**Background**

A coastal survey service keeps a network of moored wave buoys. They measure the rise and fall of the sea and report it by radio. The service runs and repairs them itself, so each failure costs it a ship's trip. It needs a new buoy with a reusable transport frame, 100 a year, at a middle price.

**Goals**

- Measure heave in waves up to 20 m high and of periods up to 20 s, within 3 per cent, while the hull heels up to 50 degrees.
- Work unattended for nine months (6570 hours).
- By night, show a yellow light that flashes five times every 20 s. A broken lamp must not flood the hull.
- Take fresh batteries on the quay, in loads under 8 kg each.
- Let the workshop replace the lamp and antenna base, which take the knocks, with hand tools.

**Constraints**

- Hull diameter 0.7 m, so that new records compare with old ones.
- In its frame, at most 135 kg, on a floor space of 1.1 by 1.1 m and under 1.35 m high.
- The mooring is a rubber cord that takes a 12 mm shackle. It breaks at 5 kN, and the buoy must outlast it. Under a steady pull of 600 N the buoy must stay afloat.
- Lifting from a rolling ship loads it with twice its weight, at worst all on one leg of a sling. On deck, a strap pulls a lifting point with 1.4 kN.
- The service's 2 m whip antennas have an M12 foot. Its shore receivers take a 27 MHz carrier with a 259 Hz tone, which heave shifts.
- Salt water, knocks against a ship's side, 5 to 45 °C, IP68.

# The design

**What the sea asks**

A 20 m wave of 12 s accelerates the hull by 10 × (2π/12)² = 2.7 m/s². I give the sensor 6 m/s² each way, which covers that height down to 9 s.

A 0.7 m ball displaces 4/3·π·0.35³ × 1025 = 184 kg, less about 2 kg for its flat top. At 105 kg the ball alone keeps about 750 N in reserve; fender and lamp add some 80 N. This is why the skin is only 2 mm thick: 3 mm would add about 11 kg and cut the reserve to about 640 N.

| Choice | Taken | Alternative, and why it loses |
|---|---|---|
| Vertical reference | Platform hung in fluid, about 40 s period | A plain pendulum of 40 s is 9.81 × (40/2π)² = 398 m long; gyros that hold vertical draw tens of milliamps, and the cells allow 12 |
| Access | One hatch, 300 mm clear | A bolted equator needs over 2 m of seal, under water; the hatch seal is 1 m long, above it |
| Hull | Stainless steel | A plastic hull needs a separate ground for the whip |
| Cells | 24 large R40 | D cells of about 15 Ah need eight strings, 96 cells, with four times the joints |
| Frame | Four posts notched round the fender, with diagonals below it | A full crate is stiffer, but heavier still and slower to open |

**Finding vertical in a rolling ball**

A 180 mm disc with a float cup hangs in a 250 mm sphere of salted glycerol and water. It weighs 210 g dry and, by estimate, 3.4 g in the fluid. The fluid gives inertia and damping. The 40 s period is still to be tested.

The suspension hangs from a stalk, 32 mm above the sphere's centre. At 60 degrees of heel the disc's rim then stays at least 3 mm off the inner wall, which lies at 122 mm radius. Hung directly from the cap, it would swing into the wall.

Three strands of 0.016 mm wires carry the platform and are also its leads. They roll on ceramic bells of 8 mm radius, so each wire bends at 193,000 × 0.016/(2 × 8) = 193 MPa.

The accelerometer is a 0.3 mm spring leaf with a steel mass between two electrodes. At 6 m/s² it moves 0.02 mm in gaps of 0.6 mm. Steel pillars set the gaps shoulder to shoulder, so the thickness of the plastic plates doesn't enter into them. No axis has a motor.

**Everything through one opening**

The sensor can is 290 mm wide, so it passes the opening with 5 mm to spare all round. Foam cushions hold the sphere in it. Three forked clamps hook under the heads of welded rods, and each presses the lid through a 200 N spring, which follows the rubber pad as it settles.

Four cells make a pack of about 4.6 kg. It is lowered by its T-handle, finds two pins, and is screwed down by one captive M8 bolt.

The mean current is estimated at 11.8 mA: 11.8 mA × 6570 h = 78 Ah. Two 18 V strings hold 110 Ah, of which I count on 82.5 after cold and self-discharge.

**Lamp and whip on the hatch**

Four posts carry the lamp's top flange, so the glass floats on its O-rings and bears no whip load. The flash lamp, light sensor and antenna lead are each sealed into the hatch, and each post has an O-ring. A broken glass should flood the lamp alone.

The whip's feed stud passes through an acetal insulator. Acetal creeps, so three disc springs clamp it with about 3.5 kN, while the electrical bolt is tight metal to metal. The whip socket is M12.

**Mooring, lifting and standing**

- The mooring eye is 16 mm bar. Taken as a closed ring, its crown sees 0.32 × 5000 N × 30 mm / 402 mm³ = 119 MPa. The eyes of the chain's swivel are 12 mm bar, and by the same sum see 0.32 × 5000 N × 15.5 mm / 170 mm³ = 146 MPa. Eyes of 9 mm bar would see 0.32 × 5000 N × 14 mm / 71.6 mm³ = 313 MPa, past yield.
- Each lifting handle is a 16 mm hoop. All of 2100 N on one handle gives about 110 MPa at the foot, against some 205 MPa yield. With the frame, which its diagonals may bring up to the 135 kg allowed, it is 2 × 135 × 9.81 = 2649 N and about 139 MPa. A 14 mm hoop would then see 139 × (16/14)³ = 208 MPa, past yield. A 4 mm doubler inside spreads the load over the thin skin.
- The fender ring is 790 mm across and is stretched over a steel hoop on the equator. The posts' notches grip it, so the frame needs no other hold on the buoy.

**Pieces and how 100 a year are made**

| Pieces | Material | Process, and what it asks |
|---|---|---|
| Hull halves | 316 | Spun over half-ball mandrels; the flats are cut out for flange and boss |
| Hatch, hatch flange | 316 | Cut from plate, then machined; the flange's seal face is milled |
| Handles, mooring eye | 316 | Bent from round bar, welded |
| Fender | EPDM | Four moulded arcs, vulcanised to a ring; one quarter-size mould |
| Lamp glass, lens | Acrylic | Turned from cast tube, polished |
| Insulator; its washer | Acetal | Turned; cut from sheet |
| Sensor can; lid | Aluminium 5052 | Spun in two stages; cut from plate |
| Sphere halves; neck, cap | PVC | Formed over one dome; turned, so that all cement together or screw |
| Disc, cup | PP | Cut; turned; light enough to float the steel |
| Leaf; electrodes, pillars | 301 spring steel; 316 | Cut from strip; turned to shoulders |
| Cushions | Foam | Moulded |
| Pack floors and covers | Plywood | Milled |
| Posts; rods and bows | Mahogany; S355 | Sawn and milled; threaded, bent |

Bought: cells, flash lamp, light sensor, springs, bellows, ceramic guides, connectors, shackles, chain, swivel, anode, O-rings and screws. The three circuit boards are made for this buoy.

**Cords, assembly and opening it again**

Two coiled cords join hull and hatch, and let the hatch lift 600 mm while plugged in. Screwed clips at both ends keep the pull off the plugs.

The hull is welded, tested for leaks and painted before the fender goes on. The sensor goes in first, then its clamps, the six packs and the plugs. The hatch closes with 24 M8 screws on an O-ring squeezed 22 per cent.

To change cells, the crew lifts the hatch and draws each pack out. One screw frees the handle and cover. The lamp's top comes off with four M4 screws.

**Check against the brief**

| Target | Verdict |
|---|---|
| Waves to 20 m | Met for the sensor's range: 2.7 of 6 m/s² at 12 s |
| Periods to 20 s, within 3 % | To be tested |
| Heel to 50° | Met for clearance, even at 60°; accuracy while heeling to be tested |
| Nine months | To be tested; 78 of 82.5 Ah on paper |
| Five flashes in 20 s | To be tested |
| Broken lamp floods nothing else | To be tested; every way through is sealed |
| Battery loads under 8 kg | Met: about 4.6 kg |
| Lamp and antenna base replaceable | Met: screwed |
| Hull 0.7 m | Met |
| 135 kg | 121 kg by the mass budget, without the diagonals; to be checked with them |
| 1.1 × 1.1 × 1.35 m | Met: 0.93 × 0.93 × 1.20 m |
| 5 kN mooring pull | Eye and the swivel's eyes meet it in a straight pull, at 119 and 146 MPa; a slanting pull, the whole swivel and the boss in its 2 mm shell are to be tested |
| Afloat under 600 N | Met: about 750 N from the ball alone |
| Twice the weight on one sling leg | Handle meets it, at about 110 MPa for the buoy without its frame and up to 139 MPa with it; weld and shell to be tested |
| 1.4 kN strap | Handle meets it, at about 90 MPa; weld and shell to be tested |
| M12 whip | Met |
| 27 MHz link | To be tested |
| IP68, knocks, 5 to 45 °C | To be tested |
| Middle price | Not costed |

**What I accept**

- One need is missed, and I don't accept that for use: the frame must stand safely without guys. I estimate that it bears only 0.25 g sideways, so on a lorry or deck the buoy must be guyed by its handles. On the quay a hard shove of 0.25 × 121 × 9.81 = 297 N could fold it onto someone. It needs bolted steel diagonals between the posts, below the fender and clear of the ballast chain, worked out for the 0.8 g of a braking lorry; they take some of the 14 kg still free and slow the unpacking. Still to be worked out are their section, which mustn't buckle, their bolts in the mahogany, and how they come off before the posts.
- The sphere is cemented shut. The platform is trimmed once, and a faulty one means a new sphere.
- The battery margin is about 6 per cent.
- Four hatch screws lie partly under the hatch handles and need a slim key.
- There is no switch: pulling the two string plugs turns the buoy off.

The model that follows doesn't have the frame's diagonals yet, and that holds up its release.

design.py (build123d, millimetres) builds the pieces and their assembly, and ends with product, the parts list, where each made piece names the folder of its shop programs. Its other words: bodies: what moves as one, the first standing still; joins: how the copies of a body hold; joints: a tree, each at 0 in the pose drawn; stops: copies that meet at the end of a range; cables: drawn only; order: each copy with the way it comes from, and how far; show: about six seconds of the product at work; yearly: how many are made in a year; spec: the ratings, loads, sizes and flows of such a product; drives: what moves each axis; balances: it walks, flies, swims or balances. Part 1 of 4:

FILE: design.py
"""Moored wave buoy, 0.7 m, heave only, standing in its transport frame without the whip."""

from math import atan2, cos, degrees, radians, sin, sqrt

from build123d import *


# ---------------------------------------------------------------- threads and seals
PITCH = {2: 0.4, 3: 0.5, 4: 0.7, 5: 0.8, 6: 1, 8: 1.25, 10: 1.5, 12: 1.75}  # ISO metric coarse
TAP_DRILL = {2: 1.6, 3: 2.5, 4: 3.3, 5: 4.2, 6: 5, 8: 6.8, 10: 8.5, 12: 10.2}
CLEAR = {2: 2.4, 3: 3.4, 4: 4.5, 5: 5.5, 6: 6.6, 8: 9, 10: 10.5, 12: 13}
NUT = {6: (10, 5.2), 8: (13, 6.8), 12: (18, 10.8)}  # ISO 4032: across flats, height
THIN_NUT = {6: (10, 3), 12: (18, 6)}  # ISO 4035: across flats, height
CLINCH_NUT = {4: (7.9, 2, 5.4, 0.9)}  # diameter and height of its body, and of its shank
BOLT_HEAD = {8: (13, 5.3)}  # ISO 4017: across flats, height
CAP_HEAD = {4: (7, 4), 5: (8.5, 5), 6: (10, 6)}  # ISO 4762: diameter, height
PAN_HEAD = {2: (4, 1.6), 3: (5.6, 2.4), 6: (12, 4.6)}  # ISO 7045: diameter, height
WASHER = {8: (8.4, 24, 2), 12: (13.5, 44, 4), 16: (17, 50, 3)}  # ISO 7093 and ISO 7094: bore, outside, thickness
SPRING_WASHER = {8: (8.4, 18, 2)}  # DIN 6796, pressed flat
WEDGE_WASHER = {6: (6.5, 10.8, 2)}  # DIN 25201, a glued pair
KEY = {4: 3, 5: 4, 6: 5}  # hexagon sockets
SUNK_HEAD = 2.24  # ISO 10642: head diameter over thread diameter
SEAL_DEPTH = {1.5: 1.15, 2: 1.5, 2.5: 1.95, 4: 3.2, 5: 3.9}  # O-ring cord: depth of its seat
SEAL_WIDTH = {1.5: 2, 2: 2.6, 2.5: 3.3, 4: 5.2, 5: 6.6}  # O-ring cord: width of its seat
EDGE = 0.5  # lead-in and edge break
FINE_EDGE = 0.2  # edge break on a seal face
PLAY = 0.2  # on the diameter of a machined pilot
WIDE_PLAY = 0.4  # in a laser-cut hole, and round acrylic, which grows in the sun
WELD_PLAY = 0.8  # in a spun shell
TIGHT, SPIGOT_LEAD = 0.06, 0.3  # of a spigot that is pressed into a reamed hole in acetal

# ---------------------------------------------------------------- hull (z from its centre)
CENTRE_Z = 550  # hull centre above the floor
HULL_R = 350
SHELL_T = 2
INNER_R = HULL_R - SHELL_T
HATCH_D, HATCH_T, HATCH_Z, HATCH_YAW = 375, 8, 310, 24
FLANGE_Z = HATCH_Z - HATCH_T
FLANGE_T, FLANGE_PILOT_D, OPENING_D = 19, 368, 300
FLANGE_LIP = FLANGE_Z - sqrt(HULL_R**2 - ((FLANGE_PILOT_D + WELD_PLAY) / 2) ** 2)
HATCH_SCREWS, HATCH_PCD, HATCH_M, HATCH_SCREW_L = 24, 340, 8, 16
FLANGE_THREAD = 10.5
HATCH_SEAL = (310, 5)  # O-ring, bore and cord
DOWEL_D, DOWEL_L, DOWEL_SUNK, DOWEL_AT = 6, 14, 8, (0, -HATCH_PCD / 2)
PRY_W, PRY_R, PRY_DEEP, PRY_CORNER = 45, 181, 2, 3  # two notches under the hatch's rim, to lever it off its seal
HANDLE_BAR, HANDLE_SPAN, HANDLE_BEND, HANDLE_YAW = 16, 88, 24, -8
HANDLE_LATITUDE, HANDLE_FOOT, HANDLE_LEG, HANDLE_KINK = 21, 36, 50, 42
HANDLE_RUNG_L = HANDLE_SPAN - HANDLE_BAR  # it lies on the shell between the feet, and closes the hoop
DOUBLER_D, DOUBLER_T, DOUBLER_BORE, PLUG_WELD_D, PLUG_WELD_STEP = 160, 4, 20, 12, 24  # inside the shell, behind each handle
BOSS_D, BOSS_T, BOSS_PILOT_D, BOSS_PILOT = 110, 10, 106, 8  # the weld covers its narrow lip and leaves no crevice
BOSS_Z = -sqrt(HULL_R**2 - ((BOSS_PILOT_D + WELD_PLAY) / 2) ** 2)
EYE_BAR, EYE_SPAN, EYE_DROP, EYE_SUNK, EYE_HOLE = 16, 60, 60, 6, 16.5  # takes a 12 mm shackle
ANODE_D, ANODE_T, ANODE_WEB, ANODE_ROUND, ANODE_WELL, ANODE_AT = 50, 20, 10, 8, 13, (-29, 0)  # 180 Ah of zinc, renewed with the cells
INSERT_D, INSERT_DISC_D, INSERT_DISC_T = 16, 32, 2  # cast into the zinc: the screw clamps this alone, and it keeps the contact as the zinc wastes
ANODE_M, ANODE_SCREW_L, ANODE_THREAD = 6, 20, 10
SEAT_D, SEAT_BORE, SEAT_T, PAD_D, PAD_BORE, PAD_T = 300, 200, 5, 270, 210, 4
SEAT_Z = -sqrt(INNER_R**2 - (SEAT_D / 2) ** 2)
SHELF_Z, SHELF_T, SHELF_BORE = -189, 5, 296
SHELF_D = 2 * sqrt(INNER_R**2 - (SHELF_Z - SHELF_T) ** 2)
DRAIN_D, DRAIN_R = 40, 235
FENDER_R, FENDER_ROOT, FENDER_TIP, FENDER_ROUND, FENDER_YAW = 395, 72, 36, 9, -56
FENDER_SEGMENTS = 4  # moulded arcs, vulcanised into one ring
HOOP_BAR, CHANNEL_ROOT, FENDER_GRIP = 12, 14, 1.5  # the ring is stretched over a hoop on the equator, which locks it
HOOP_R = HULL_R + HOOP_BAR / 2

# ---------------------------------------------------------------- hatch and lamp (z from the hatch face)
GRIP_BAR, GRIP_SPAN, GRIP_H, GRIP_BEND, GRIP_X = 8, 90, 32, 12, 160
GRIP_SUNK, GRIP_HOLE = 3, 8.5
VENT_M, VENT_L, VENT_AT, VENT_SEAL = 6, 8, (-40, 100), (6, 1.5)
LAMP_H, LAMP_POSTS, LAMP_PCD = 110, 4, 112
POST_D, POST_FOOT, POST_HEAD_D, POST_HEAD, POST_RAMP = 8, 7, 11, 6, 3
POST_AF, POST_M, POST_STUD, POST_THREAD, POST_SEAL = 13, 6, 18, 12, (6, 2)
TOP_M, TOP_SCREW_L, TOP_THREAD = 4, 16, 8
GLASS_D, GLASS_BORE, GLASS_SUNK, GLASS_SEAL = 96, 80, 2.5, (86, 4)
LENS_D, LENS_END_D, LENS_BORE, LENS_SUNK = 74, 64, 56, 3.5
LENS_BELT, LENS_RING, LENS_RINGS, LENS_VALLEY = 12, 5, 4, 0.4  # on each side of its middle
GLASS_PLAY, LENS_PLAY = 1, 0.5  # sun and water lengthen the acrylic by 0.5; the glass floats on its two O-rings
LENS_L = LAMP_H + 2 * LENS_SUNK - LENS_PLAY
GLASS_L = LAMP_H + 2 * GLASS_SUNK - GLASS_PLAY
GLASS_REBATE = SEAL_DEPTH[GLASS_SEAL[1]] - GLASS_PLAY / 2
LAMP_FLANGE_D, LAMP_FLANGE_T = 140, 10
# Lamp, light sensor and antenna lead are each sealed in the hatch, so a broken glass floods the lamp alone
FLASH_D, FLASH_H, FLASH_TUBE_D, FLASH_TUBE_H = 26, 44, 6, 26  # the tube stands at the middle of the lens
FLASH_M, FLASH_PITCH, FLASH_NIPPLE, FLASH_SEAL = 12, 1, 12, (12, 1.5)
SIDE_WAY_Y, EYE_CELL_WAY, EYE_CELL_D, EYE_CELL_H, EYE_CELL_COLLAR = 21, 8, 7.9, 20, 10
JACK_M, JACK_PITCH, JACK_L, JACK_AF, JACK_H, JACK_SEAL = 6, 0.75, 9, 11, 3, (6, 1.5)  # SMB bulkhead adapter
INSULATOR_D, INSULATOR_TOP_D, INSULATOR_H, INSULATOR_RIM = 76, 38, 12, 4
INSULATOR_PILOT_D, INSULATOR_PILOT, INSULATOR_SEAL = 26, 6, (26, 2.5)
FEED_D, FEED_SEAL, FEED_BOLT_M, FEED_BOLT_L, FEED_THREAD = 16, (16, 2), 8, 16, 14
FEED_M, COLLAR_T, COLLAR_AF = 10, 6, 32
DISC_SPRINGS, DISC_SPRING = 3, (16.3, 31.5, 1.95)  # DIN 2093 A 31.5 in series, each pressed from 2.45; as flat rings
BUSH_D, BUSH_T, TAG_D, TAG_T, TAG_W = 52, 6, 18, 1, 6
LOADING_COIL = (12, 7, 7)  # at the whip's foot, on the tag: its 390 nH tune the 2 m whip together with its feed stud and the lead's open end
FEED_L = INSULATOR_H + LAMP_FLANGE_T - LENS_SUNK + BUSH_T + WASHER[FEED_D][2] + DISC_SPRINGS * DISC_SPRING[2]
PIN_D, PIN_L, PIN_HOLE, PIN_SEAT, PIN_IN_STEEL, PIN_IN_ACETAL = 4, 8, 4.1, 3.9, 3.5, 5  # pressed into the insulator, they key it to collar and flange
COLLAR_PIN, FLANGE_PIN = (15, 0), (-25, 0)
SPRING_H, SPRING_END_D, SPRING_D, SPRING_END, SPRING_THREAD, SPRING_COILS = 66, 27, 34, 11, 18, 10
SOCKET_D, SOCKET_H, SOCKET_STUD, SOCKET_RINGS, SOCKET_RING = 28, 48, 14, (16, 28), (2, 1)
FLATS_AF, FLATS_H = 24, 10  # on the spring's ends and the socket
WHIP_M, WHIP_THREAD = 12, 30  # M12 for the whip's foot
CAP_D, CAP_H, CAP_ROUND, CAP_STUD = 31, 18, 10, 27
RELIEF = 3  # length of a thread's undercut
SPACER_AF, SPACER_H, SPACER_SCREW_L = 10, 30, 12
CHASSIS_D, CHASSIS_T, CHASSIS_WAY = 280, 2, 60
CHASSIS_Z = -HATCH_T - SPACER_H - CHASSIS_T
LEG_H, LEG_AT = 60, (82, 98)  # the hatch stands on four legs when it is set down
STANDOFF_D, STANDOFF_H, BOARD_M, BOARD_SCREW_L = 4.2, 10, 3, 6
BOARD_T, BOARD_R, BOARD_INSET, BOARD_HOLE, BOARD_CORNER = 1.6, 92, 4.5, 3.2, 3
BOARDS = {"Signal board": (110, 64, 0), "Radio board": (80, 50, 90), "Flasher board": (80, 50, -90)}  # length, width, bearing
PLUGS = {  # board, poles, place on the board
    "string A": ("Signal board", 2, (-38, 26)), "string B": ("Signal board", 2, (-22, 26)), "sensor": ("Signal board", 4, (0, -26)),
    "radio out": ("Signal board", 3, (36, 26)), "flasher out": ("Signal board", 2, (-38, -26)),
    "radio in": ("Radio board", 3, (-22, 19)), "antenna": ("Radio board", 1, (0, -18)),
    "flasher in": ("Flasher board", 2, (22, -19)), "lamp": ("Flasher board", 2, (6, -19)), "daylight": ("Flasher board", 3, (-10, -19)),
}
POLE, HEADER_W, HEADER_H, HEADER_WALL, PLUG_H, PLUG_TIGHT = 2.5, 5.8, 7, 0.8, 10, 0.04  # JST XH
COAX_BASE, COAX_FOOT, COAX_D, COAX_H, COAX_LEGS, COAX_LEG_HOLE, COAX_PLUG_D, COAX_PLUG_H = 6.4, 2, 3.7, 8, 5.08, 1.7, 6.2, 16  # SMB, 50 ohm
# Two coiled cords join hull and hatch. A screwed P-clip grips each end of each; its rubber lining, 4.2 inside when free, is drawn closed on the cord
CORD_D, CORD_COIL_R, CORD_TURNS = 5, 18, 7
CLIP_W, CLIP_T, CLIP_Z, CLIP_REACH, CLIP_M, CLIP_SCREW_L = 12, 1.5, 4.5, 10, 4, 8
CLIP_AT, LID_CLIP_R, LID_CLIP_BEARINGS = (85, 75), 112, (330, 180)  # battery cord, sensor cord
BAG, BAG_X, STRAP_W, STRAP_T = (60, 90, 9), -95, 14, 2

# ---------------------------------------------------------------- wave sensor (z from its centre)
CAN_D, CAN_T, CAN_ROUND = 290, 3, 15
CAN_Z = SEAT_Z + SEAT_T + PAD_T
BALL_R, BALL_T, BALL_RIM_D, BALL_ROOT = 125, 3, 262, 1.8
CUSHION_H, CUSHION_BORE, CUSHION_GRIP, CUSHION_DRAFT = 139, 104, 1, 2  # the two meet at the equator, with 11 of foam round the sphere's rim
SENSOR_Z = CAN_Z + CAN_T + CUSHION_H
LID_D, LID_T, LID_SUNK, LID_BORE = CAN_D - 2 * CAN_T - WIDE_PLAY, 10, 3, 124
LID_SCREWS, LID_M, LID_SCREW_L, LID_THREAD = 6, 3, 12, 10.5
LID_Z = SENSOR_Z + CUSHION_H
CAN_H = LID_Z + LID_T + LID_SUNK - CAN_Z
BAIL_BAR, BAIL_SPAN, BAIL_H, BAIL_BEND, BAIL_Y, BAIL_M, BAIL_SCREW_L, BAIL_THREAD = 10, 88, 35, 12, 88, 4, 20, 12
CAN_CLAMPS, CAN_ROD_R, CAN_ROD_D, CAN_ROD_NECK, CAN_ROD_HEAD = 3, 163, 18, 12, 6
CLAMP_W, CLAMP_T, CLAMP_PRONG, CLAMP_ROUND = 28, 8, 10, 2
# Each clamp screw is a hollow plug that is tightened on its fork with 10 N m. Only the spring in it presses the lid: 200 N, or 50 more or less
# as the welded rod stands 2 off its height. That is 36 MPa in the rod's neck, and the three hold the sensor upside down at 4 g
CLAMP_M, CLAMP_PITCH, CLAMP_THREAD, CLAMP_AF, CLAMP_HEAD, CLAMP_SCREW_R = 18, 1.5, 10, 22, 9, 132  # they stand under the hatch opening
CLAMP_SKIRT_D, CLAMP_SCREW_L, CLAMP_SEAT = 16, 16, 6
CLAMP_SPRING, CLAMP_SPRING_FREE = (6.3, 12.5, 24), 32  # ISO 10243, medium load: bore, outside, fitted length
CLAMP_Z = CAN_Z + CAN_H + 2
CLAMP_ROOF = LID_Z + LID_T - CLAMP_SEAT + CLAMP_SPRING[2] - CLAMP_Z - CLAMP_T  # the spring's seat, above the underside of the screw's head
CAN_ROD_GROOVE = CLAMP_Z + CLAMP_T - SHELF_Z  # from the shelf to the underside of its head
NECK_D, NECK_PILOT_D, NECK_PILOT, NECK_BORE, NECK_TOP = 96, 80, 3, 64, 140
NECK_Z = sqrt(BALL_R**2 - ((NECK_PILOT_D + PLAY) / 2) ** 2) + PLAY / 2  # on a film of cement
NECK_SCREWS, NECK_PCD, NECK_M, NECK_THREAD, NECK_SCREW_L, NECK_SEAL = 4, 84, 4, 11, 20, (64, 2.5)
BALL_CAP_D, BALL_CAP_T, BALL_CAP_PILOT = 100, 11, 8
GLAND_M, GLAND_PITCH, GLAND_L, GLAND_AF, GLAND_H, GLAND_AT = 16, 1.5, 10, 22, 5, (-20, 0)  # IEC 61076-2-101 panel plug, M16 x 1.5 mounting
GLAND_SEAL, GLAND_PIN, GLAND_PIN_R = (16, 1.5), 12, 2.5
COUPLING_M, COUPLING_PITCH, COUPLING_L, GLAND_PLUG_D, GLAND_PLUG_H = 12, 1, 10, 15, 40  # its M12 x 1 coupling and cable socket
# The sphere holds 7.6 l of one part of glycerol to four of water, 1.05 g/cm3, salted to 20 uS/cm. It is filled under vacuum through the
# bellows' port, so no air stays in it. From 0 to 50 C the fluid outgrows it by 70 cm3, which the bellows takes in 40 of stroke
BELLOWS_D, BELLOWS_ROOT_D, BELLOWS_H, BELLOWS_FOLDS, BELLOWS_WALL = 54, 42, 50, 7, 0.8
PORT_AT, PORT_M, PORT_L, PORT_BORE, PORT_AF, PORT_H, PORT_SEAL = (22, 0), 10, 10, 5, 17, 8, (10, 2)
# A stalk brings the suspension down to 32 above the centre: at 60 degrees of heel the disc still hangs clear of the wall
STALK_M, STALK_BORE, STALK_IN, STALK_THREAD, STALK_WAY_D, STALK_WAY_Z = 6, 3, 10, 19, 2, 116  # set in epoxy, and drawn tight by a lock nut
GUIDE_Z, GUIDE_D, GUIDE_H, GUIDE_TAIL = 25, 10, 8, 6
STALK_Z, STALK_TOP = GUIDE_Z + GUIDE_H, NECK_TOP - BALL_CAP_PILOT + STALK_IN
# At both ends the strands roll on a polished bell. Their 0.016 wires lie loose and bend each by itself, so never past 200 MPa
BELL_R, BELL_H, THROAT_D, POTTING_D = 8, 7, 0.3, 1.5
ANCHOR_D, ANCHOR_HEAD_D, ANCHOR_HEAD, ANCHOR_TAIL_D, ANCHOR_TAIL = 10, 12, 1, 5, 1.5
# The accelerometer hangs under the bridge, balanced about the anchor. Nothing on the platform has play or is placed by a screw's friction:
# anchor, post, pillars and electrodes are pressed in to their shoulders, the bridge is dowelled to the cup, and the disc is welded to it
BRIDGE_TOP, BRIDGE_T, BRIDGE_D, BRIDGE_W, BRIDGE_ARM, BRIDGE_ROUND = 7.8, 4, 65, 20, (22, 34), 5
BRIDGE_AT, BRIDGE_M, BRIDGE_SCREW_L, BRIDGE_PIN_D, BRIDGE_PIN_L, BRIDGE_PIN_SEAT = (27, 4.5), 3, 10, 3, 10, 2.9
DISC_D, DISC_T, DISC_Z = 180, 6, 0.4  # this height puts the platform's centre of buoyancy in the anchor's throat, so the fluid's density doesn't alter its trim
CUP_D, CUP_PILOT_D, CUP_WELL, CUP_DEPTH, CUP_FLOOR, CUP_THREAD = 72, 66, 48, 18, 4, 7.5
LEAF_T, LEAF_W, LEAF_ROOT_X, LEAF_M, LEAF_SCREW_L, LEAF_SCREWS = 0.3, 3, -9, 2, 4, 7
LEAF_POST_D, LEAF_POST_SEAT, LEAF_CLAMP_T, LEAF_THREAD = 13, 5, 1, 3.5  # the leaf's root is clamped steel on steel
MASS_X, MASS_D, MASS_T, MASS_PIN = 12, 10, 2.3, 3
# Two steel pillars beside the electrodes set the gaps, shoulder to shoulder, to 0.03: no plastic lies in that chain, and the gaps grow by 0.002% a kelvin
ELECTRODE_H, ELECTRODE_SEAT, GAP, SPIGOT_L = 4, 4, 0.6, 3.5
PILLAR_D, PILLAR_SEAT, PILLAR_Y, YOKE_W, YOKE_T = 4.5, 3, 11, 10, 4
# Three grub screws level the platform, each at its bearing and radius. Two upright ones set its period, by 1.7 g mm a turn of both. These run
# in steel inserts, in which they are glued once they are set, and stand low enough for the strands to swing 60 degrees over them
TRIM_M, TRIM_L, LEVEL_DOWN, LEVELS = 4, 16, 6.5, ((30, 43.5), (150, 40.5), (270, 42))
PERIOD_R, PERIOD_Z, PERIOD_SEAT = 11.5, 8.8, 5.6
BRIDGE_Z = BRIDGE_TOP - BRIDGE_T
LEAF_POST_H, LEAF_POST_X = ELECTRODE_H + GAP + MASS_T, LEAF_ROOT_X - LEAF_POST_D / 2
PILLAR_H = LEAF_POST_H + LEAF_T + GAP + ELECTRODE_H
LEAF_Z, YOKE_TOP = BRIDGE_Z - LEAF_POST_H - LEAF_T, BRIDGE_Z - PILLAR_H

# ---------------------------------------------------------------- batteries
CELL_D, CELL_H, TERMINAL_D, TERMINAL_H, TERMINAL_R = 66, 160, 9, 12, 20  # IEC R40
PACKS, PACK_CELLS = 6, [(238, -83), (190, -34.5), (190, 34.5), (238, 83)]
FLOOR_T, COVER_T, FLOOR_MARGIN, PACK_MARGIN, PACK_INNER_R, COVER_HOLE = 9, 12, 4, 11, 152, 56
FOAM_T, FOAM_SLOT, FOAM_GRIP = 10, 24, 3  # the holes are this much smaller than the cells, on the radius
PRESSER_T, PRESSER_SQUEEZE = 6, 2  # a foam pad presses on the cells' rims with 300 N, and follows the plywood as it dries
# One captive bolt in the middle of the four cells ties floor to cover. The pack is carried by its handle, and
# screwed down by hand until the bolt's shoulder is tight on the shelf
STUD_D, STUD_M, STUD_TIP, STUD_THREAD, STUD_R = 12, 8, 14, 11, sum(x for x, _ in PACK_CELLS) / len(PACK_CELLS)
STUD_WASHER = (13, 24, 2.5)  # ISO 7089
E_CLIP, E_CLIP_Z, E_CLIP_PLAY, RECESS_D, RECESS = (9, 18.5, 1.1), 2, 0.05, 22, 4.5  # DIN 6799: groove, outside, thickness
# The handle turns the bolt by a square, and one screw draws it down on the bolt's end: with that out, handle and cover lift off for new cells
TEE_L, TEE_BAR, TEE_H, TEE_HUB_D, TEE_HUB, TEE_NECK_D = 80, 12, 34, 22, 20, 15
TEE_SQUARE, TEE_BORE, TEE_M, TEE_SCREW_L, TEE_THREAD = 9, 14, 5, 25, 12
GUIDE_PIN_D, GUIDE_PIN_H, GUIDE_PIN_CONE, GUIDE_PIN_TIP, GUIDE_PIN_FOOT, GUIDE_PINS = 10, 20, 8, 4, 8, [(256, -30), (256, 30)]
OUTLET, OUTLET_X, OUTLET_EAR, OUTLET_SPAN, OUTLET_PLUG, OUTLET_FLOOR = (16, 30, 14), 266, 3, 40, (10, 16, 18), 5
WOOD_D, WOOD_L, WOOD_PILOT = 3, 12, 2.2
CELL_TOP = SHELF_Z + FLOOR_T + CELL_H
COVER_Z = CELL_TOP + PRESSER_T - PRESSER_SQUEEZE
TEE_Z = COVER_Z + COVER_T + STUD_WASHER[2]
STUD_L, STUD_SQUARE_L, TEE_SEAT = TEE_Z + TEE_BORE - SHELF_Z, TEE_BORE + EDGE, TEE_H - CAP_HEAD[TEE_M][1]

# ---------------------------------------------------------------- ballast chain
CHAIN_YAW, CHAIN_LINKS, CHAIN_RISE, CHAIN_TURN = -18, 13, 18, 3.5
LINK_BAR, LINK_PITCH, LINK_INSIDE, LINK_PLAY = 12, 36, 16, 0.2
SHACKLE_BAR, SHACKLE_JAW, SHACKLE_L, SHACKLE_EYE, PIN_HEAD = 12, 24, 54, 24, 8
SPLIT_D, SPLIT_L, SPLIT_EDGE = 3.2, 20, 4  # ISO 1234, behind each shackle's nut
SPLIT_Z = SHACKLE_JAW / 2 + SHACKLE_BAR + THIN_NUT[SHACKLE_BAR][1] + SPLIT_D / 2 + EDGE
SWIVEL_SPAN, SWIVEL_BAR, SWIVEL_EYE, SWIVEL_D, SWIVEL_RISE, SHACKLE_RISE = 66, 12, 19, 22, 74, 88

# ---------------------------------------------------------------- transport frame (z from the floor)
POSTS, POST_R, POST_W, POST_T, POST_H, POST_ROUND = 4, 356, 80, 56, 1060, 3
ROD_D, ROD_END_R, ROD_THREAD, ROD_INSET = 12, 465, 126, 35  # the rods alone stiffen the frame: it is lifted by the buoy's handles, and guyed by them on lorry and deck
BOW_KNEE_R, BOW_CORNER_R, BOW_BEND = 328, 160, 20
BOW_RISE = BOW_KNEE_R - BOW_CORNER_R
BOW_SIDE = BOW_CORNER_R / sqrt(2)  # from the axis to each side of the brace's square
RUNG_D, RUNG_INSET = 10, 8
TAB_W, TAB_H, TAB_T, TAB_ROUND = 60, 64, 4, 2


# ================================================================ features
FLIP = Rot(180, 0, 0)


def cyl(d, z0, z1, mode=Mode.ADD):
    """A cylinder about z, between two heights."""
    with Locations((0, 0, (z0 + z1) / 2)):
        Cylinder(d / 2, abs(z1 - z0), mode=mode)


def bore(d, z0, z1):
    cyl(d, z0, z1, Mode.SUBTRACT)


def tapped(m, top, depth):
    """A blind thread from a top face, drilled three pitches deeper."""
    bore(m, top - depth, top)
    bore(TAP_DRILL[m], top - depth - 3 * PITCH[m], top)


def drilled(d, top, depth):
    """A blind hole from a top face, with the drill's point."""
    bore(d, top - depth, top)
    with Locations((0, 0, top - depth)):
        Cone(0, d / 2, 0.3 * d, align=(Align.CENTER, Align.CENTER, Align.MAX), mode=Mode.SUBTRACT)


def sunk(m, top, through):
    """Clearance hole and countersink for an ISO 10642 screw."""
    bore(CLEAR[m], top - through, top)
    with Locations((0, 0, top)):
        Cone(0, SUNK_HEAD * m / 2, SUNK_HEAD * m / 2, align=(Align.CENTER, Align.CENTER, Align.MAX), mode=Mode.SUBTRACT)


def seal_seat_d(seal):
    return seal[0] + 2 * SEAL_WIDTH[seal[1]]


def seal_seat(seal, top):
    """The counterbore of an O-ring that lies round a pilot or a shank."""
    bore(seal_seat_d(seal), top - SEAL_DEPTH[seal[1]], top)


def rims(builder, *wanted):
    """The round edges about z with these (diameter, height)."""
    rounds = builder.edges().filter_by(GeomType.CIRCLE)
    return [e for e in rounds for d, z in wanted if abs(e.radius - d / 2) < 1e-3 and (e.arc_center - Vector(0, 0, z)).length < 1e-3]


def hexagon(af, z):
    with BuildSketch(Plane.XY.offset(z)) as s:
        RegularPolygon(af / 2, 6, major_radius=False)
    return s.sketch


def flats(af, z0, z1):
    """Two spanner flats, parallel to x."""
    with Locations(*[(0, side * af, (z0 + z1) / 2) for side in (-1, 1)]):
        Box(2 * af, af, z1 - z0, mode=Mode.SUBTRACT)


def bar_path(points, radius):
    """Centre line of a bar that is bent at these corners."""
    with BuildLine() as path:
        FilletPolyline(*points, radius=radius)
    return path.wire()


def bar_section(d, points):
    with BuildSketch(Plane(points[0], z_dir=Vector(points[1]) - Vector(points[0]))) as s:
        Circle(d / 2)
    return s.sketch


def ring_of(radius, count, start=0):
    """Evenly spaced places on a circle."""
    return [(radius * cos(radians(start + 360 * k / count)), radius * sin(radians(start + 360 * k / count))) for k in range(count)]


HATCH_HOLES = ring_of(HATCH_PCD / 2, HATCH_SCREWS, 180 / HATCH_SCREWS)
LAMP_HOLES = ring_of(LAMP_PCD / 2, LAMP_POSTS, 45)
GRIP_HOLES = [(x, y) for x in (-GRIP_X, GRIP_X) for y in (-GRIP_SPAN / 2, GRIP_SPAN / 2)]
LEG_HOLES = [(i * LEG_AT[0], j * LEG_AT[1]) for i in (-1, 1) for j in (-1, 1)]
JACK_AT, EYE_CELL_AT = (0, SIDE_WAY_Y), (0, -SIDE_WAY_Y)
PLUG_WELDS = [(i * PLUG_WELD_STEP / 2, j * HANDLE_SPAN / 2) for i in (-1, 1) for j in (-1, 1)]
EYE_HOLES = ring_of(EYE_SPAN / 2, 2, 90)
STUD_HOLES = ring_of(STUD_R, PACKS)
GUIDE_PIN_HOLES = [at for x, y in GUIDE_PINS for at in ring_of(sqrt(x**2 + y**2), PACKS, degrees(atan2(y, x)))]
OUTLET_HOLES = [(OUTLET_X, y) for y in (-OUTLET_SPAN / 2, OUTLET_SPAN / 2)]
CAN_ROD_HOLES = ring_of(CAN_ROD_R, CAN_CLAMPS, 180 / PACKS)
CLAMP_SEATS = ring_of(CLAMP_SCREW_R, CAN_CLAMPS, 180 / PACKS)
BAIL_HOLES = [(x, y) for y in (-BAIL_Y, BAIL_Y) for x in (-BAIL_SPAN / 2, BAIL_SPAN / 2)]
LID_WAYS = [Rot(0, 0, 360 * k / LID_SCREWS) * Pos(0, 0, LID_T / 2) * Rot(0, 90, 0) for k in range(LID_SCREWS)]  # from the lid's underside; z points outward
CAN_WAYS = [Pos(0, 0, 2 * CUSHION_H) * place for place in LID_WAYS]  # from the can's floor
NECK_HOLES = ring_of(NECK_PCD / 2, NECK_SCREWS, 45)
BRIDGE_HOLES, BRIDGE_PINS = ([(side * BRIDGE_AT[0], side * hand * BRIDGE_AT[1]) for side in (1, -1)] for hand in (1, -1))
PERIOD_HOLES = ring_of(PERIOD_R, 2, 90)
PILLAR_HOLES = [(MASS_X, y) for y in (-PILLAR_Y, PILLAR_Y)]
YOKE_SEATS = [((MASS_X, 0), ELECTRODE_SEAT), *[(at, PILLAR_SEAT) for at in PILLAR_HOLES]]  # place and diameter
BRIDGE_SEATS = [((0, 0), ANCHOR_D), ((LEAF_POST_X, 0), LEAF_POST_SEAT), *YOKE_SEATS, *[(at, BRIDGE_PIN_SEAT) for at in BRIDGE_PINS], *[(at, PERIOD_SEAT) for at in PERIOD_HOLES]]
LEVEL_WAYS = [Rot(0, 0, bearing) * Pos(0, 0, -LEVEL_DOWN) * Rot(0, 90, 0) for bearing, _ in LEVELS]  # from the cup's top; z points outward
LEAF_HOLES = ring_of(LEAF_SCREWS / 2, 2, 90)  # from the post's axis


# ================================================================ hull
def shell_section(hole_d):
    """Half a sphere's wall, open upward, with a hole at the pole."""
    with BuildSketch(Plane.XZ) as s:
        Circle(HULL_R)
        Circle(INNER_R, mode=Mode.SUBTRACT)
        with Locations((hole_d / 2, 0)):
            Rectangle(HULL_R, 2 * HULL_R, align=(Align.MIN, Align.MAX), mode=Mode.INTERSECT)
    return s.sketch


def make_upper_shell():
    with BuildPart() as p:
        revolve(shell_section(FLANGE_PILOT_D + WELD_PLAY), Axis.Z)
    return p.part


def make_lower_shell():
    with BuildPart() as p:
        revolve(shell_section(BOSS_PILOT_D + WELD_PLAY), Axis.Z)
    return p.part


def make_hatch_flange():
    groove_d, groove_w = sum(HATCH_SEAL), SEAL_WIDTH[HATCH_SEAL[1]]
    with BuildPart() as p:
        cyl(HATCH_D, -FLANGE_LIP, 0)
        cyl(FLANGE_PILOT_D, -FLANGE_T, 0)
        bore(OPENING_D, -FLANGE_T, 0)
        chamfer(rims(p, (HATCH_D, 0), (HATCH_D, -FLANGE_LIP), (FLANGE_PILOT_D, -FLANGE_T), (OPENING_D, 0), (OPENING_D, -FLANGE_T)), EDGE)
        with BuildSketch():
            Circle((groove_d + groove_w) / 2)
            Circle((groove_d - groove_w) / 2, mode=Mode.SUBTRACT)
        extrude(amount=-SEAL_DEPTH[HATCH_SEAL[1]], mode=Mode.SUBTRACT)
        chamfer(rims(p, (groove_d + groove_w, 0), (groove_d - groove_w, 0)), FINE_EDGE)
        with Locations(*HATCH_HOLES):
            tapped(HATCH_M, 0, FLANGE_THREAD)
        with Locations(DOWEL_AT):
            bore(DOWEL_D, -DOWEL_SUNK - 2, 0)
        with BuildSketch(), PolarLocations(PRY_R, 2, 90):
            RectangleRounded(HATCH_D / 2, PRY_W, PRY_CORNER, align=(Align.MIN, Align.CENTER))
        extrude(amount=-PRY_DEEP, mode=Mode.SUBTRACT)
        with BuildSketch(), PolarLocations(PRY_R - FINE_EDGE, 2, 90):
            RectangleRounded(HATCH_D / 2, PRY_W + 2 * FINE_EDGE, PRY_CORNER + FINE_EDGE, align=(Align.MIN, Align.CENTER))
        extrude(amount=-FINE_EDGE, taper=45, mode=Mode.SUBTRACT)
    return p.part


def handle_corners():
    """A hoop whose two feet lie along the shell; x is outward, z along the feet."""
    knee = HANDLE_FOOT / 2
    top_x, top_z = HANDLE_LEG * sin(radians(HANDLE_KINK)), knee + HANDLE_LEG * cos(radians(HANDLE_KINK))
    side = [(0, -knee), (0, knee), (top_x, top_z)]
    return [(x, -HANDLE_SPAN / 2, z) for x, z in side] + [(x, HANDLE_SPAN / 2, z) for x, z in side[::-1]]


def make_lifting_handle():
    with BuildPart() as p:
        sweep(bar_section(HANDLE_BAR, handle_corners()), bar_path(handle_corners(), HANDLE_BEND))
    return p.part


def make_handle_rung():
    with BuildPart() as p:
        cyl(HANDLE_BAR, -HANDLE_RUNG_L / 2, HANDLE_RUNG_L / 2)
    return p.part


def make_handle_doubler():
    """A dish about the hull's centre. It is welded round its rim and through four holes to the handle's feet, and spreads their load over the skin."""
    rim = (DOUBLER_D / 2, -sqrt(INNER_R**2 - (DOUBLER_D / 2) ** 2))
    with BuildPart() as p:
        with BuildSketch(Plane.XZ):
            Circle(INNER_R)
            Circle(INNER_R - DOUBLER_T, mode=Mode.SUBTRACT)
            Polygon((0, 0), (0, 2 * rim[1]), (2 * rim[0], 2 * rim[1]), align=None, mode=Mode.INTERSECT)
        revolve(axis=Axis.Z)
        bore(DOUBLER_BORE, -HULL_R, 0)
        with Locations(*PLUG_WELDS):
            bore(PLUG_WELD_D, -HULL_R, 0)
    return p.part


def make_fender_hoop():
    with BuildPart() as p:
        Torus(HOOP_R, HOOP_BAR / 2)
    return p.part


def make_mooring_boss():
    with BuildPart() as p:
        cyl(BOSS_D, -BOSS_T, 0)
        cyl(BOSS_PILOT_D, 0, BOSS_PILOT)
        chamfer(rims(p, (BOSS_D, -BOSS_T), (BOSS_PILOT_D, BOSS_PILOT)), 2 * EDGE)
        with Locations(*EYE_HOLES):
            bore(EYE_HOLE, -BOSS_T, -BOSS_T + EYE_SUNK)
        with Locations(Pos(ANODE_AT) * FLIP):
            tapped(ANODE_M, BOSS_T, ANODE_THREAD)
    return p.part


def make_mooring_eye():
    r, straight = EYE_SPAN / 2, EYE_DROP - EYE_SPAN / 2
    with BuildPart() as p:
        with BuildLine(Plane.YZ) as path:
            Line((-r, EYE_SUNK), (-r, -straight))
            ThreePointArc((-r, -straight), (0, -EYE_DROP), (r, -straight))
            Line((r, -straight), (r, EYE_SUNK))
        sweep(bar_section(EYE_BAR, [(0, -r, EYE_SUNK), (0, -r, 0)]), path.wire())
    return p.part


def make_sensor_seat():
    with BuildPart() as p:
        cyl(SEAT_D, 0, SEAT_T)
        bore(SEAT_BORE, 0, SEAT_T)
    return p.part


def make_seat_pad():
    with BuildPart() as p:
        cyl(PAD_D, 0, PAD_T)
        bore(PAD_BORE, 0, PAD_T)
    return p.part


def make_battery_shelf():
    with BuildPart() as p:
        with BuildSketch():
            Circle(SHELF_D / 2)
            Circle(SHELF_BORE / 2, mode=Mode.SUBTRACT)
            for holes, d in ((STUD_HOLES, CLEAR[STUD_M]), (CAN_ROD_HOLES, CAN_ROD_NECK + WIDE_PLAY), (GUIDE_PIN_HOLES, GUIDE_PIN_FOOT + WIDE_PLAY)):
                with Locations(*holes):
                    Circle(d / 2, mode=Mode.SUBTRACT)
            with PolarLocations(DRAIN_R, PACKS, 180 / PACKS):
                Circle(DRAIN_D / 2, mode=Mode.SUBTRACT)
        extrude(amount=SHELF_T)
    return p.part


FENDER_ROOT_R = sqrt((HULL_R - FENDER_GRIP) ** 2 - (FENDER_ROOT / 2) ** 2)


def fender_outline():
    """The fender's section as (radius, height); the posts' notches are cut to it."""
    with BuildSketch(Plane.XZ) as s:
        Polygon((FENDER_ROOT_R, -FENDER_ROOT / 2), (FENDER_R, -FENDER_TIP / 2), (FENDER_R, FENDER_TIP / 2), (FENDER_ROOT_R, FENDER_ROOT / 2), align=None)
        fillet(s.vertices().group_by(Axis.X)[-1], FENDER_ROUND)
    return s.sketch


def make_fender_segment():
    arc = 360 / FENDER_SEGMENTS
    with BuildSketch(Plane.XZ) as hollow:
        Polygon((FENDER_ROOT_R, -CHANNEL_ROOT / 2), (HOOP_R, -HOOP_BAR / 2), (HOOP_R, HOOP_BAR / 2), (FENDER_ROOT_R, CHANNEL_ROOT / 2), align=None)
        with Locations((HOOP_R, 0)):
            Circle(HOOP_BAR / 2)
        Circle(HULL_R - FENDER_GRIP)
    with BuildPart() as p:
        revolve((fender_outline() - hollow.sketch).rotate(Axis.Z, -arc / 2), Axis.Z, arc)
    return p.part


# ================================================================ hatch, lamp and antenna base
def make_hatch():
    with BuildPart() as p:
        cyl(HATCH_D, -HATCH_T, 0)
        chamfer(rims(p, (HATCH_D, 0)), 2 * EDGE)
        bore(GLASS_D + WIDE_PLAY, -GLASS_SUNK, 0)
        bore(LENS_END_D + WIDE_PLAY, -LENS_SUNK, 0)
        bore(FLASH_M + PLAY, -HATCH_T, 0)
        seal_seat(FLASH_SEAL, -LENS_SUNK)
        with Locations(*HATCH_HOLES):
            sunk(HATCH_M, 0, HATCH_T)
        with Locations(*LAMP_HOLES):
            bore(POST_M + WIDE_PLAY, -HATCH_T, 0)
            seal_seat(POST_SEAL, 0)
        with Locations(*GRIP_HOLES):
            bore(GRIP_HOLE, -GRIP_SUNK, 0)
        with Locations(JACK_AT):
            bore(JACK_M + PLAY, -HATCH_T, 0)
            seal_seat(JACK_SEAL, -LENS_SUNK)
        with Locations(EYE_CELL_AT):
            bore(EYE_CELL_WAY, -HATCH_T, 0)
        with Locations(VENT_AT):
            bore(VENT_M, -HATCH_T, 0)
            seal_seat(VENT_SEAL, 0)
        with Locations(DOWEL_AT):
            bore(DOWEL_D + PLAY, -HATCH_T, 0)
    return p.part


GRIP_CORNERS = [(0, -GRIP_SPAN / 2, -GRIP_SUNK), (0, -GRIP_SPAN / 2, GRIP_H), (0, GRIP_SPAN / 2, GRIP_H), (0, GRIP_SPAN / 2, -GRIP_SUNK)]


def make_hatch_handle():
    with BuildPart() as p:
        sweep(bar_section(GRIP_BAR, GRIP_CORNERS), bar_path(GRIP_CORNERS, GRIP_BEND))
    return p.part


def make_lamp_post():
    with BuildPart() as p:
        cyl(POST_M, -POST_STUD, 0)
        extrude(hexagon(POST_AF, 0), POST_FOOT)
        cyl(POST_D, 0, LAMP_H)
        cyl(POST_HEAD_D, LAMP_H - POST_HEAD, LAMP_H)
        with Locations((0, 0, LAMP_H - POST_HEAD - POST_RAMP / 2)):
            Cone(POST_D / 2, POST_HEAD_D / 2, POST_RAMP)
        chamfer(rims(p, (POST_M, -POST_STUD)), 0.7 * PITCH[POST_M])
        tapped(TOP_M, LAMP_H, TOP_THREAD)
    return p.part


def make_lamp_glass():
    with BuildPart() as p:
        cyl(GLASS_SEAL[0], 0, GLASS_L)
        cyl(GLASS_D, GLASS_REBATE, GLASS_L - GLASS_REBATE)
        bore(GLASS_BORE, 0, GLASS_L)
    return p.part


def lens_prisms():
    """From the edge of the belt to the plain end, as (radius, height above the middle). Each facet stands square to the line from the lamp."""
    crest = LENS_D / 2
    corners = [(sqrt(crest**2 - LENS_BELT**2), LENS_BELT)]
    for k in range(LENS_RINGS):
        z = LENS_BELT + k * LENS_RING
        slope = (z + LENS_RING / 2) / crest
        rise = LENS_RING if k < LENS_RINGS - 1 else (crest - LENS_END_D / 2) / slope
        corners += [(crest, z), (crest - slope * rise, z + rise)]
    return corners


def make_amber_lens():
    """A Fresnel drum lens. It draws the light from 40 degrees above and below the horizon into 20, which a rolling buoy needs."""
    prisms, top = lens_prisms(), LENS_L / 2
    with BuildPart() as p:
        with BuildSketch(Plane.XZ.shift_origin((0, 0, top))) as s:
            with BuildLine():
                CenterArc((0, 0), LENS_D / 2, 0, degrees(atan2(LENS_BELT, prisms[0][0])))
                Polyline(*prisms, (LENS_END_D / 2, top), (LENS_BORE / 2, top), (LENS_BORE / 2, 0), (LENS_D / 2, 0))
            make_face()
            fillet([s.vertices().sort_by_distance(valley)[0] for valley in prisms[:-1:2]], LENS_VALLEY)
            mirror(about=Plane.XZ)
        revolve(axis=Axis.Z)
        chamfer(rims(p, (LENS_END_D, 0), (LENS_END_D, LENS_L)), EDGE)
    return p.part


def make_lamp_flange():
    with BuildPart() as p:
        cyl(LAMP_FLANGE_D, 0, LAMP_FLANGE_T)
        bore(GLASS_D + WIDE_PLAY, 0, GLASS_SUNK)
        bore(LENS_END_D + WIDE_PLAY, 0, LENS_SUNK)
        bore(INSULATOR_PILOT_D, 0, LAMP_FLANGE_T)
        seal_seat(INSULATOR_SEAL, LAMP_FLANGE_T)
        chamfer(rims(p, (LAMP_FLANGE_D, 0), (LAMP_FLANGE_D, LAMP_FLANGE_T)), 2 * EDGE)
        chamfer(rims(p, (GLASS_D + WIDE_PLAY, 0)), 0.3)
        with Locations(*LAMP_HOLES):
            sunk(TOP_M, LAMP_FLANGE_T, LAMP_FLANGE_T)
        with Locations(FLANGE_PIN):
            drilled(PIN_HOLE, LAMP_FLANGE_T, PIN_IN_STEEL)
    return p.part


def make_insulator():
    with BuildPart() as p:
        cyl(INSULATOR_PILOT_D - PLAY, -INSULATOR_PILOT, 0)
        cyl(INSULATOR_D, 0, INSULATOR_RIM)
        with Locations((0, 0, (INSULATOR_RIM + INSULATOR_H) / 2)):
            Cone(INSULATOR_D / 2, INSULATOR_TOP_D / 2, INSULATOR_H - INSULATOR_RIM)
        bore(FEED_D + PLAY, -INSULATOR_PILOT, INSULATOR_H)
        seal_seat(FEED_SEAL, INSULATOR_H)
        chamfer(rims(p, (INSULATOR_PILOT_D - PLAY, -INSULATOR_PILOT)), EDGE)
        with Locations(Pos(FLANGE_PIN) * FLIP):
            drilled(PIN_SEAT, 0, PIN_IN_ACETAL)
        with Locations(COLLAR_PIN):
            drilled(PIN_SEAT, INSULATOR_H, PIN_IN_ACETAL)
    return p.part


def make_insulating_washer():
    with BuildPart() as p:
        cyl(BUSH_D, 0, BUSH_T)
        bore(FEED_D + WIDE_PLAY, 0, BUSH_T)
    return p.part


def relief_d(m):
    return round(m - 1.5 * PITCH[m], 1)


def make_feed_stud():
    """Its collar lies on the insulator and carries the spring; its stem goes through into the lamp."""
    shoulder, tip = COLLAR_T + RELIEF, COLLAR_T + SOCKET_STUD
    with BuildPart() as p:
        cyl(FEED_D, -FEED_L, 0)
        cyl(INSULATOR_TOP_D, 0, COLLAR_T)
        cyl(relief_d(FEED_M), COLLAR_T, shoulder)
        cyl(FEED_M, shoulder, tip)
        chamfer(rims(p, (FEED_M, tip), (INSULATOR_TOP_D, COLLAR_T)), 2 * EDGE)
        chamfer(rims(p, (FEED_D, -FEED_L)), EDGE)
        flats(COLLAR_AF, 0, COLLAR_T)
        with Locations(FLIP):
            tapped(FEED_BOLT_M, FEED_L, FEED_THREAD)
        with Locations(Pos(COLLAR_PIN) * FLIP):
            drilled(PIN_HOLE, 0, PIN_IN_STEEL)
    return p.part


def make_whip_socket():
    width, depth = SOCKET_RING
    with BuildPart() as p:
        cyl(SOCKET_D, 0, SOCKET_H)
        cyl(relief_d(FEED_M), -RELIEF, 0)
        cyl(FEED_M, -SOCKET_STUD, -RELIEF)
        with BuildSketch(Plane.XZ):
            with Locations(*[(SOCKET_D / 2, z) for z in SOCKET_RINGS]):
                Rectangle(2 * depth, width)
        revolve(axis=Axis.Z, mode=Mode.SUBTRACT)
        chamfer(rims(p, (SOCKET_D, 0), (SOCKET_D, SOCKET_H), (FEED_M, -SOCKET_STUD)), 2 * EDGE)
        flats(FLATS_AF, 0, FLATS_H)
        tapped(WHIP_M, SOCKET_H, WHIP_THREAD)
    return p.part


def make_socket_cap():
    with BuildPart() as p:
        cyl(CAP_D, 0, CAP_H)
        cyl(relief_d(WHIP_M), -RELIEF, 0)
        cyl(WHIP_M, -CAP_STUD, -RELIEF)
        fillet(rims(p, (CAP_D, CAP_H)), CAP_ROUND)
        chamfer(rims(p, (WHIP_M, -CAP_STUD)), 0.7 * PITCH[WHIP_M])
    return p.part


def board_place(name):
    """A board hangs under the chassis with its parts downward; z from the chassis' underside."""
    return Rot(0, 0, BOARDS[name][2]) * Pos(BOARD_R, 0, CHASSIS_T - STANDOFF_H) * Rot(0, 0, 90) * FLIP


def board_holes(name):
    length, width, _ = BOARDS[name]
    return [(i * (length / 2 - BOARD_INSET), j * (width / 2 - BOARD_INSET)) for i in (-1, 1) for j in (-1, 1)]


BOARD_POSTS = [board_place(name) * Pos(x, y) for name in BOARDS for x, y in board_holes(name)]
STRAP_PLACE = Pos(BAG_X, 0, CHASSIS_T - STANDOFF_H) * FLIP
STRAP_SPANS = (BAG[0] + STANDOFF_D, BAG[1] + STANDOFF_D)  # a stand-off at each side of the bag
STRAP_HOLES = ring_of(STRAP_SPANS[0] / 2, 2) + ring_of(STRAP_SPANS[1] / 2, 2, 90)
STRAP_POSTS = [STRAP_PLACE * Pos(x, y) for x, y in STRAP_HOLES]
STANDOFFS = BOARD_POSTS + STRAP_POSTS
CHASSIS_CLIPS = [Pos(CLIP_AT[0], side * CLIP_AT[1]) * FLIP for side in (-1, 1)]
LID_CLIPS = [Rot(0, 0, bearing) * Pos(LID_CLIP_R, 0, LID_T) * Rot(0, 0, turn) for bearing, turn in zip(LID_CLIP_BEARINGS, (180, -90))]  # x points along the cord, toward the hatch

CHASSIS_CLIP_HOLES, LID_CLIP_HOLES = ([tuple((place * Pos(0, CLIP_REACH)).position)[:2] for place in clips] for clips in (CHASSIS_CLIPS, LID_CLIPS))


def make_chassis():
    with BuildPart() as p:
        with BuildSketch():
            Circle(CHASSIS_D / 2)
            Circle(CHASSIS_WAY / 2, mode=Mode.SUBTRACT)
            with Locations(*LAMP_HOLES, *LEG_HOLES):
                Circle(CLEAR[POST_M] / 2, mode=Mode.SUBTRACT)
            with Locations(*[(post.position.X, post.position.Y) for post in STANDOFFS]):
                Circle(STANDOFF_D / 2, mode=Mode.SUBTRACT)
            with Locations(*CHASSIS_CLIP_HOLES):
                Circle(CLINCH_NUT[CLIP_M][2] / 2, mode=Mode.SUBTRACT)
        extrude(amount=CHASSIS_T)
    return p.part


def make_desiccant_strap():
    with BuildPart() as p:
        with BuildSketch() as s:
            SlotCenterToCenter(STRAP_SPANS[0], STRAP_W)
            SlotCenterToCenter(STRAP_SPANS[1], STRAP_W, rotation=90)
            fillet(s.vertices().sort_by_distance((0, 0, 0))[:4], STRAP_W / 2)
            with Locations(*STRAP_HOLES):
                Circle(CLEAR[BOARD_M] / 2, mode=Mode.SUBTRACT)
        extrude(amount=STRAP_T)
    return p.part


def board_outline(name):
    with BuildSketch() as s:
        RectangleRounded(*BOARDS[name][:2], BOARD_CORNER)
        with Locations(*board_holes(name)):
            Circle(BOARD_HOLE / 2, mode=Mode.SUBTRACT)
    return s.sketch


def make_signal_board():
    with BuildPart() as p:
        extrude(board_outline("Signal board"), BOARD_T)
    return p.part


def make_radio_board():
    with BuildPart() as p:
        extrude(board_outline("Radio board"), BOARD_T)
        with Locations(PLUGS["antenna"][2]), GridLocations(COAX_LEGS, COAX_LEGS, 2, 2):
            bore(COAX_LEG_HOLE, 0, BOARD_T)
    return p.part


def make_flasher_board():
    with BuildPart() as p:
        extrude(board_outline("Flasher board"), BOARD_T)
    return p.part


# ================================================================ wave sensor
def make_sensor_can():
    """A spun pan, with the inside of its floor at z = 0."""
    depth = CAN_H - CAN_T
    with BuildPart() as p:
        with BuildSketch(Plane.XZ):
            with Locations((0, -CAN_T)):
                RectangleRounded(CAN_D, 2 * CAN_H, CAN_ROUND + CAN_T, align=(Align.CENTER, Align.MIN))
            RectangleRounded(CAN_D - 2 * CAN_T, 2 * depth, CAN_ROUND, align=(Align.CENTER, Align.MIN), mode=Mode.SUBTRACT)
            with Locations((0, depth)):
                Rectangle(CAN_D, 2 * depth, align=(Align.MIN, Align.MAX), mode=Mode.INTERSECT)
        revolve(axis=Axis.Z)
        with Locations(*CAN_WAYS):
            sunk(LID_M, CAN_D / 2, 2 * CAN_T)
    return p.part


def make_can_lid():
    """It is screwed into the can's mouth and carries two handles, by which the whole sensor is lowered and lifted."""
    with BuildPart() as p:
        cyl(LID_D, 0, LID_T)
        bore(LID_BORE, 0, LID_T)
        with Locations(*CLAMP_SEATS):
            bore(CLAMP_SKIRT_D + EDGE, LID_T - CLAMP_SEAT, LID_T)
        with Locations(*LID_CLIP_HOLES):
            bore(CLIP_M, 0, LID_T)
        with Locations(*[Pos(at) * FLIP for at in BAIL_HOLES]):
            sunk(BAIL_M, 0, LID_T)
        with Locations(*LID_WAYS):
            tapped(LID_M, LID_D / 2, LID_THREAD)
    return p.part


def make_can_rod():
    """A post that is welded into the shelf, with a groove for the clamp's fork."""
    top = CAN_ROD_GROOVE + CAN_ROD_HEAD
    with BuildPart() as p:
        cyl(CAN_ROD_NECK, -SHELF_T, top)
        cyl(CAN_ROD_D, 0, CAN_ROD_GROOVE - CLAMP_T - WIDE_PLAY)
        cyl(CAN_ROD_D, CAN_ROD_GROOVE, top)
        chamfer(rims(p, (CAN_ROD_NECK, -SHELF_T), (CAN_ROD_D, top)), 2 * EDGE)
    return p.part


def make_can_clamp():
    """A fork that is pushed onto its rod; its screw's skirt stands in a seat of the lid, so it can't creep off."""
    screw, jaw = CLAMP_SCREW_R - CAN_ROD_R, CAN_ROD_NECK + WIDE_PLAY
    with BuildPart() as p:
        with BuildSketch() as s:
            with Locations((screw, 0)):
                Circle(CLAMP_W / 2)
                Rectangle(CLAMP_PRONG - screw, CLAMP_W, align=(Align.MIN, Align.CENTER))
                Circle(CLAMP_M / 2, mode=Mode.SUBTRACT)
            with Locations((CLAMP_PRONG, 0)):
                SlotCenterToCenter(2 * CLAMP_PRONG, jaw, mode=Mode.SUBTRACT)
            fillet(s.vertices().group_by(Axis.X)[-1], CLAMP_ROUND)
        extrude(amount=CLAMP_T)
    return p.part


def make_clamp_screw():
    """z = 0 is the underside of its head. Its thread takes hold 2 before the spring is touched."""
    with BuildPart() as p:
        extrude(hexagon(CLAMP_AF, 0), CLAMP_HEAD)
        cyl(CLAMP_SKIRT_D, -CLAMP_SCREW_L, 0)
        cyl(CLAMP_M, -CLAMP_THREAD, -RELIEF)
        chamfer(rims(p, (CLAMP_SKIRT_D, -CLAMP_SCREW_L), (CLAMP_M, -CLAMP_THREAD)), EDGE)
        bore(CLAMP_SPRING[1] + EDGE, -CLAMP_SCREW_L, CLAMP_ROOF)
    return p.part


def make_cushion():
    """Semi-rigid foam."""
    mouth = CAN_D / 2 - CAN_T
    with BuildPart() as p:
        with BuildSketch(Plane.XZ) as s:
            Polygon((CUSHION_BORE / 2, 0), (mouth - CUSHION_DRAFT, 0), (mouth, CUSHION_H), (CUSHION_BORE / 2 + CUSHION_DRAFT, CUSHION_H), align=None)
            fillet(s.vertices().group_by(Axis.Y)[0].sort_by(Axis.X)[-1], CAN_ROUND)
            with Locations((0, CUSHION_H)):
                Circle(BALL_R - CUSHION_GRIP, mode=Mode.SUBTRACT)
                Rectangle(BALL_RIM_D, 2 * BALL_T, mode=Mode.SUBTRACT)
        revolve(axis=Axis.Z)
    return p.part


def ball_section():
    """A dome on a flat rim, by which the two halves are cemented."""
    with BuildSketch(Plane.XZ) as s:
        Circle(BALL_R)
        Rectangle(BALL_RIM_D / 2, BALL_T, align=Align.MIN)
        Circle(BALL_R - BALL_T, mode=Mode.SUBTRACT)
        Rectangle(BALL_RIM_D, BALL_RIM_D, align=Align.MIN, mode=Mode.INTERSECT)
        fillet(s.vertices().group_by(Axis.Y)[1].sort_by(Axis.X)[0], BALL_ROOT)
    return s.sketch


def make_lower_sphere():
    with BuildPart() as p:
        revolve(ball_section(), Axis.Z)
    return p.part


def make_upper_sphere():
    with BuildPart() as p:
        revolve(ball_section(), Axis.Z)
        bore(NECK_PILOT_D + PLAY, 0, BALL_R)
    return p.part


NECK_H = NECK_TOP - NECK_Z


def make_sphere_neck():
    with BuildPart() as p:
        cyl(NECK_D, 0, NECK_H)
        cyl(NECK_PILOT_D, -NECK_PILOT, 0)
        bore(NECK_BORE, -NECK_PILOT, NECK_H)
        seal_seat(NECK_SEAL, NECK_H)
        chamfer(rims(p, (NECK_PILOT_D, -NECK_PILOT), (NECK_D, NECK_H)), EDGE)
        with Locations(*NECK_HOLES):
            tapped(NECK_M, NECK_H, NECK_THREAD)
    return p.part


def make_sphere_cap():
    with BuildPart() as p:
        cyl(BALL_CAP_D, 0, BALL_CAP_T)
        cyl(NECK_BORE - PLAY, -BALL_CAP_PILOT, 0)
        chamfer(rims(p, (NECK_BORE - PLAY, -BALL_CAP_PILOT), (BALL_CAP_D, BALL_CAP_T)), 2 * EDGE)
        with Locations(FLIP):
            tapped(STALK_M, BALL_CAP_PILOT, STALK_IN + 1.5 * PITCH[STALK_M])
        for at, m, seal in ((GLAND_AT, GLAND_M, GLAND_SEAL), (PORT_AT, PORT_M, PORT_SEAL)):
            with Locations(at):
                bore(m, -BALL_CAP_PILOT, BALL_CAP_T)
                seal_seat(seal, BALL_CAP_T)
        with Locations(*NECK_HOLES):
            bore(CLEAR[NECK_M], 0, BALL_CAP_T)
    return p.part


def make_stalk():
    """A tube; the three strands go up it and out through its side to the feed-through."""
    with BuildPart() as p:
        cyl(STALK_M, 0, STALK_TOP - STALK_Z)
        bore(STALK_BORE, 0, STALK_TOP - STALK_Z)
        with Locations(Pos(0, 0, STALK_WAY_Z - STALK_Z) * Rot(0, 90, 0)):
            bore(STALK_WAY_D, -STALK_M, STALK_M)
    return p.part


def make_platform_disc():
    with BuildPart() as p:
        cyl(DISC_D, 0, DISC_T)
        bore(CUP_PILOT_D + PLAY, 0, DISC_T)
    return p.part


def seats(wanted):
    """Reamed holes in a sketch."""
    for at, d in wanted:
        with Locations(at):
            Circle(d / 2, mode=Mode.SUBTRACT)


def make_bridge():
    with BuildPart() as p:
        with BuildSketch():
            Circle(BRIDGE_D / 2)
            Rectangle(BRIDGE_D + 2, BRIDGE_W, mode=Mode.INTERSECT)
            with Locations((MASS_X / 2, 0)):
                RectangleRounded(*BRIDGE_ARM, BRIDGE_ROUND)
            seats(BRIDGE_SEATS)
        extrude(amount=BRIDGE_T)
        with Locations(*BRIDGE_HOLES):
            sunk(BRIDGE_M, BRIDGE_T, BRIDGE_T)
    return p.part


def make_yoke():
    """It carries the lower electrode on the two pillars, clear of the cup."""
    with BuildPart() as p:
        with BuildSketch():
            with Locations((MASS_X, 0)):
                SlotCenterToCenter(2 * PILLAR_Y, YOKE_W, rotation=90)
            seats(YOKE_SEATS)
        extrude(amount=YOKE_T)
    return p.part


def make_sensor_cup():
    """A float that shields the accelerometer; z = 0 is its top, on which the bridge lies."""
    bottom = -CUP_DEPTH - CUP_FLOOR
    with BuildPart() as p:
        cyl(CUP_D, bottom, DISC_Z - BRIDGE_Z)
        cyl(CUP_PILOT_D, bottom, 0)
        chamfer(rims(p, (CUP_D, bottom)), 2 * EDGE)
        chamfer(rims(p, (CUP_PILOT_D, 0)), EDGE)
        bore(CUP_WELL, -CUP_DEPTH, 0)
        with Locations(*BRIDGE_HOLES):
            tapped(BRIDGE_M, 0, CUP_THREAD)
        with Locations(*BRIDGE_PINS):
            drilled(BRIDGE_PIN_SEAT, 0, CUP_THREAD)
        with Locations(*LEVEL_WAYS):
            bore(TRIM_M, CUP_WELL / 2 - 1, CUP_D / 2)
    return p.part


def spigot(builder, seat, root, tip):
    """It is pressed into a seat of that diameter."""
    cyl(seat + TIGHT, root, tip)
    chamfer(rims(builder, (seat + TIGHT, tip)), SPIGOT_LEAD)


def make_leaf_post():
    """z = 0 is the face against which the leaf is clamped. It outweighs the electrodes on the anchor's other side."""
    with BuildPart() as p:
        cyl(LEAF_POST_D, 0, LEAF_POST_H)
        spigot(p, LEAF_POST_SEAT, LEAF_POST_H, LEAF_POST_H + SPIGOT_L)
        with Locations(*[Pos(at) * FLIP for at in LEAF_HOLES]):
            tapped(LEAF_M, 0, LEAF_THREAD)
    return p.part


def make_pillar():
    with BuildPart() as p:
        cyl(PILLAR_D, 0, PILLAR_H)
        spigot(p, PILLAR_SEAT, 0, -SPIGOT_L)
        spigot(p, PILLAR_SEAT, PILLAR_H, PILLAR_H + SPIGOT_L)
    return p.part
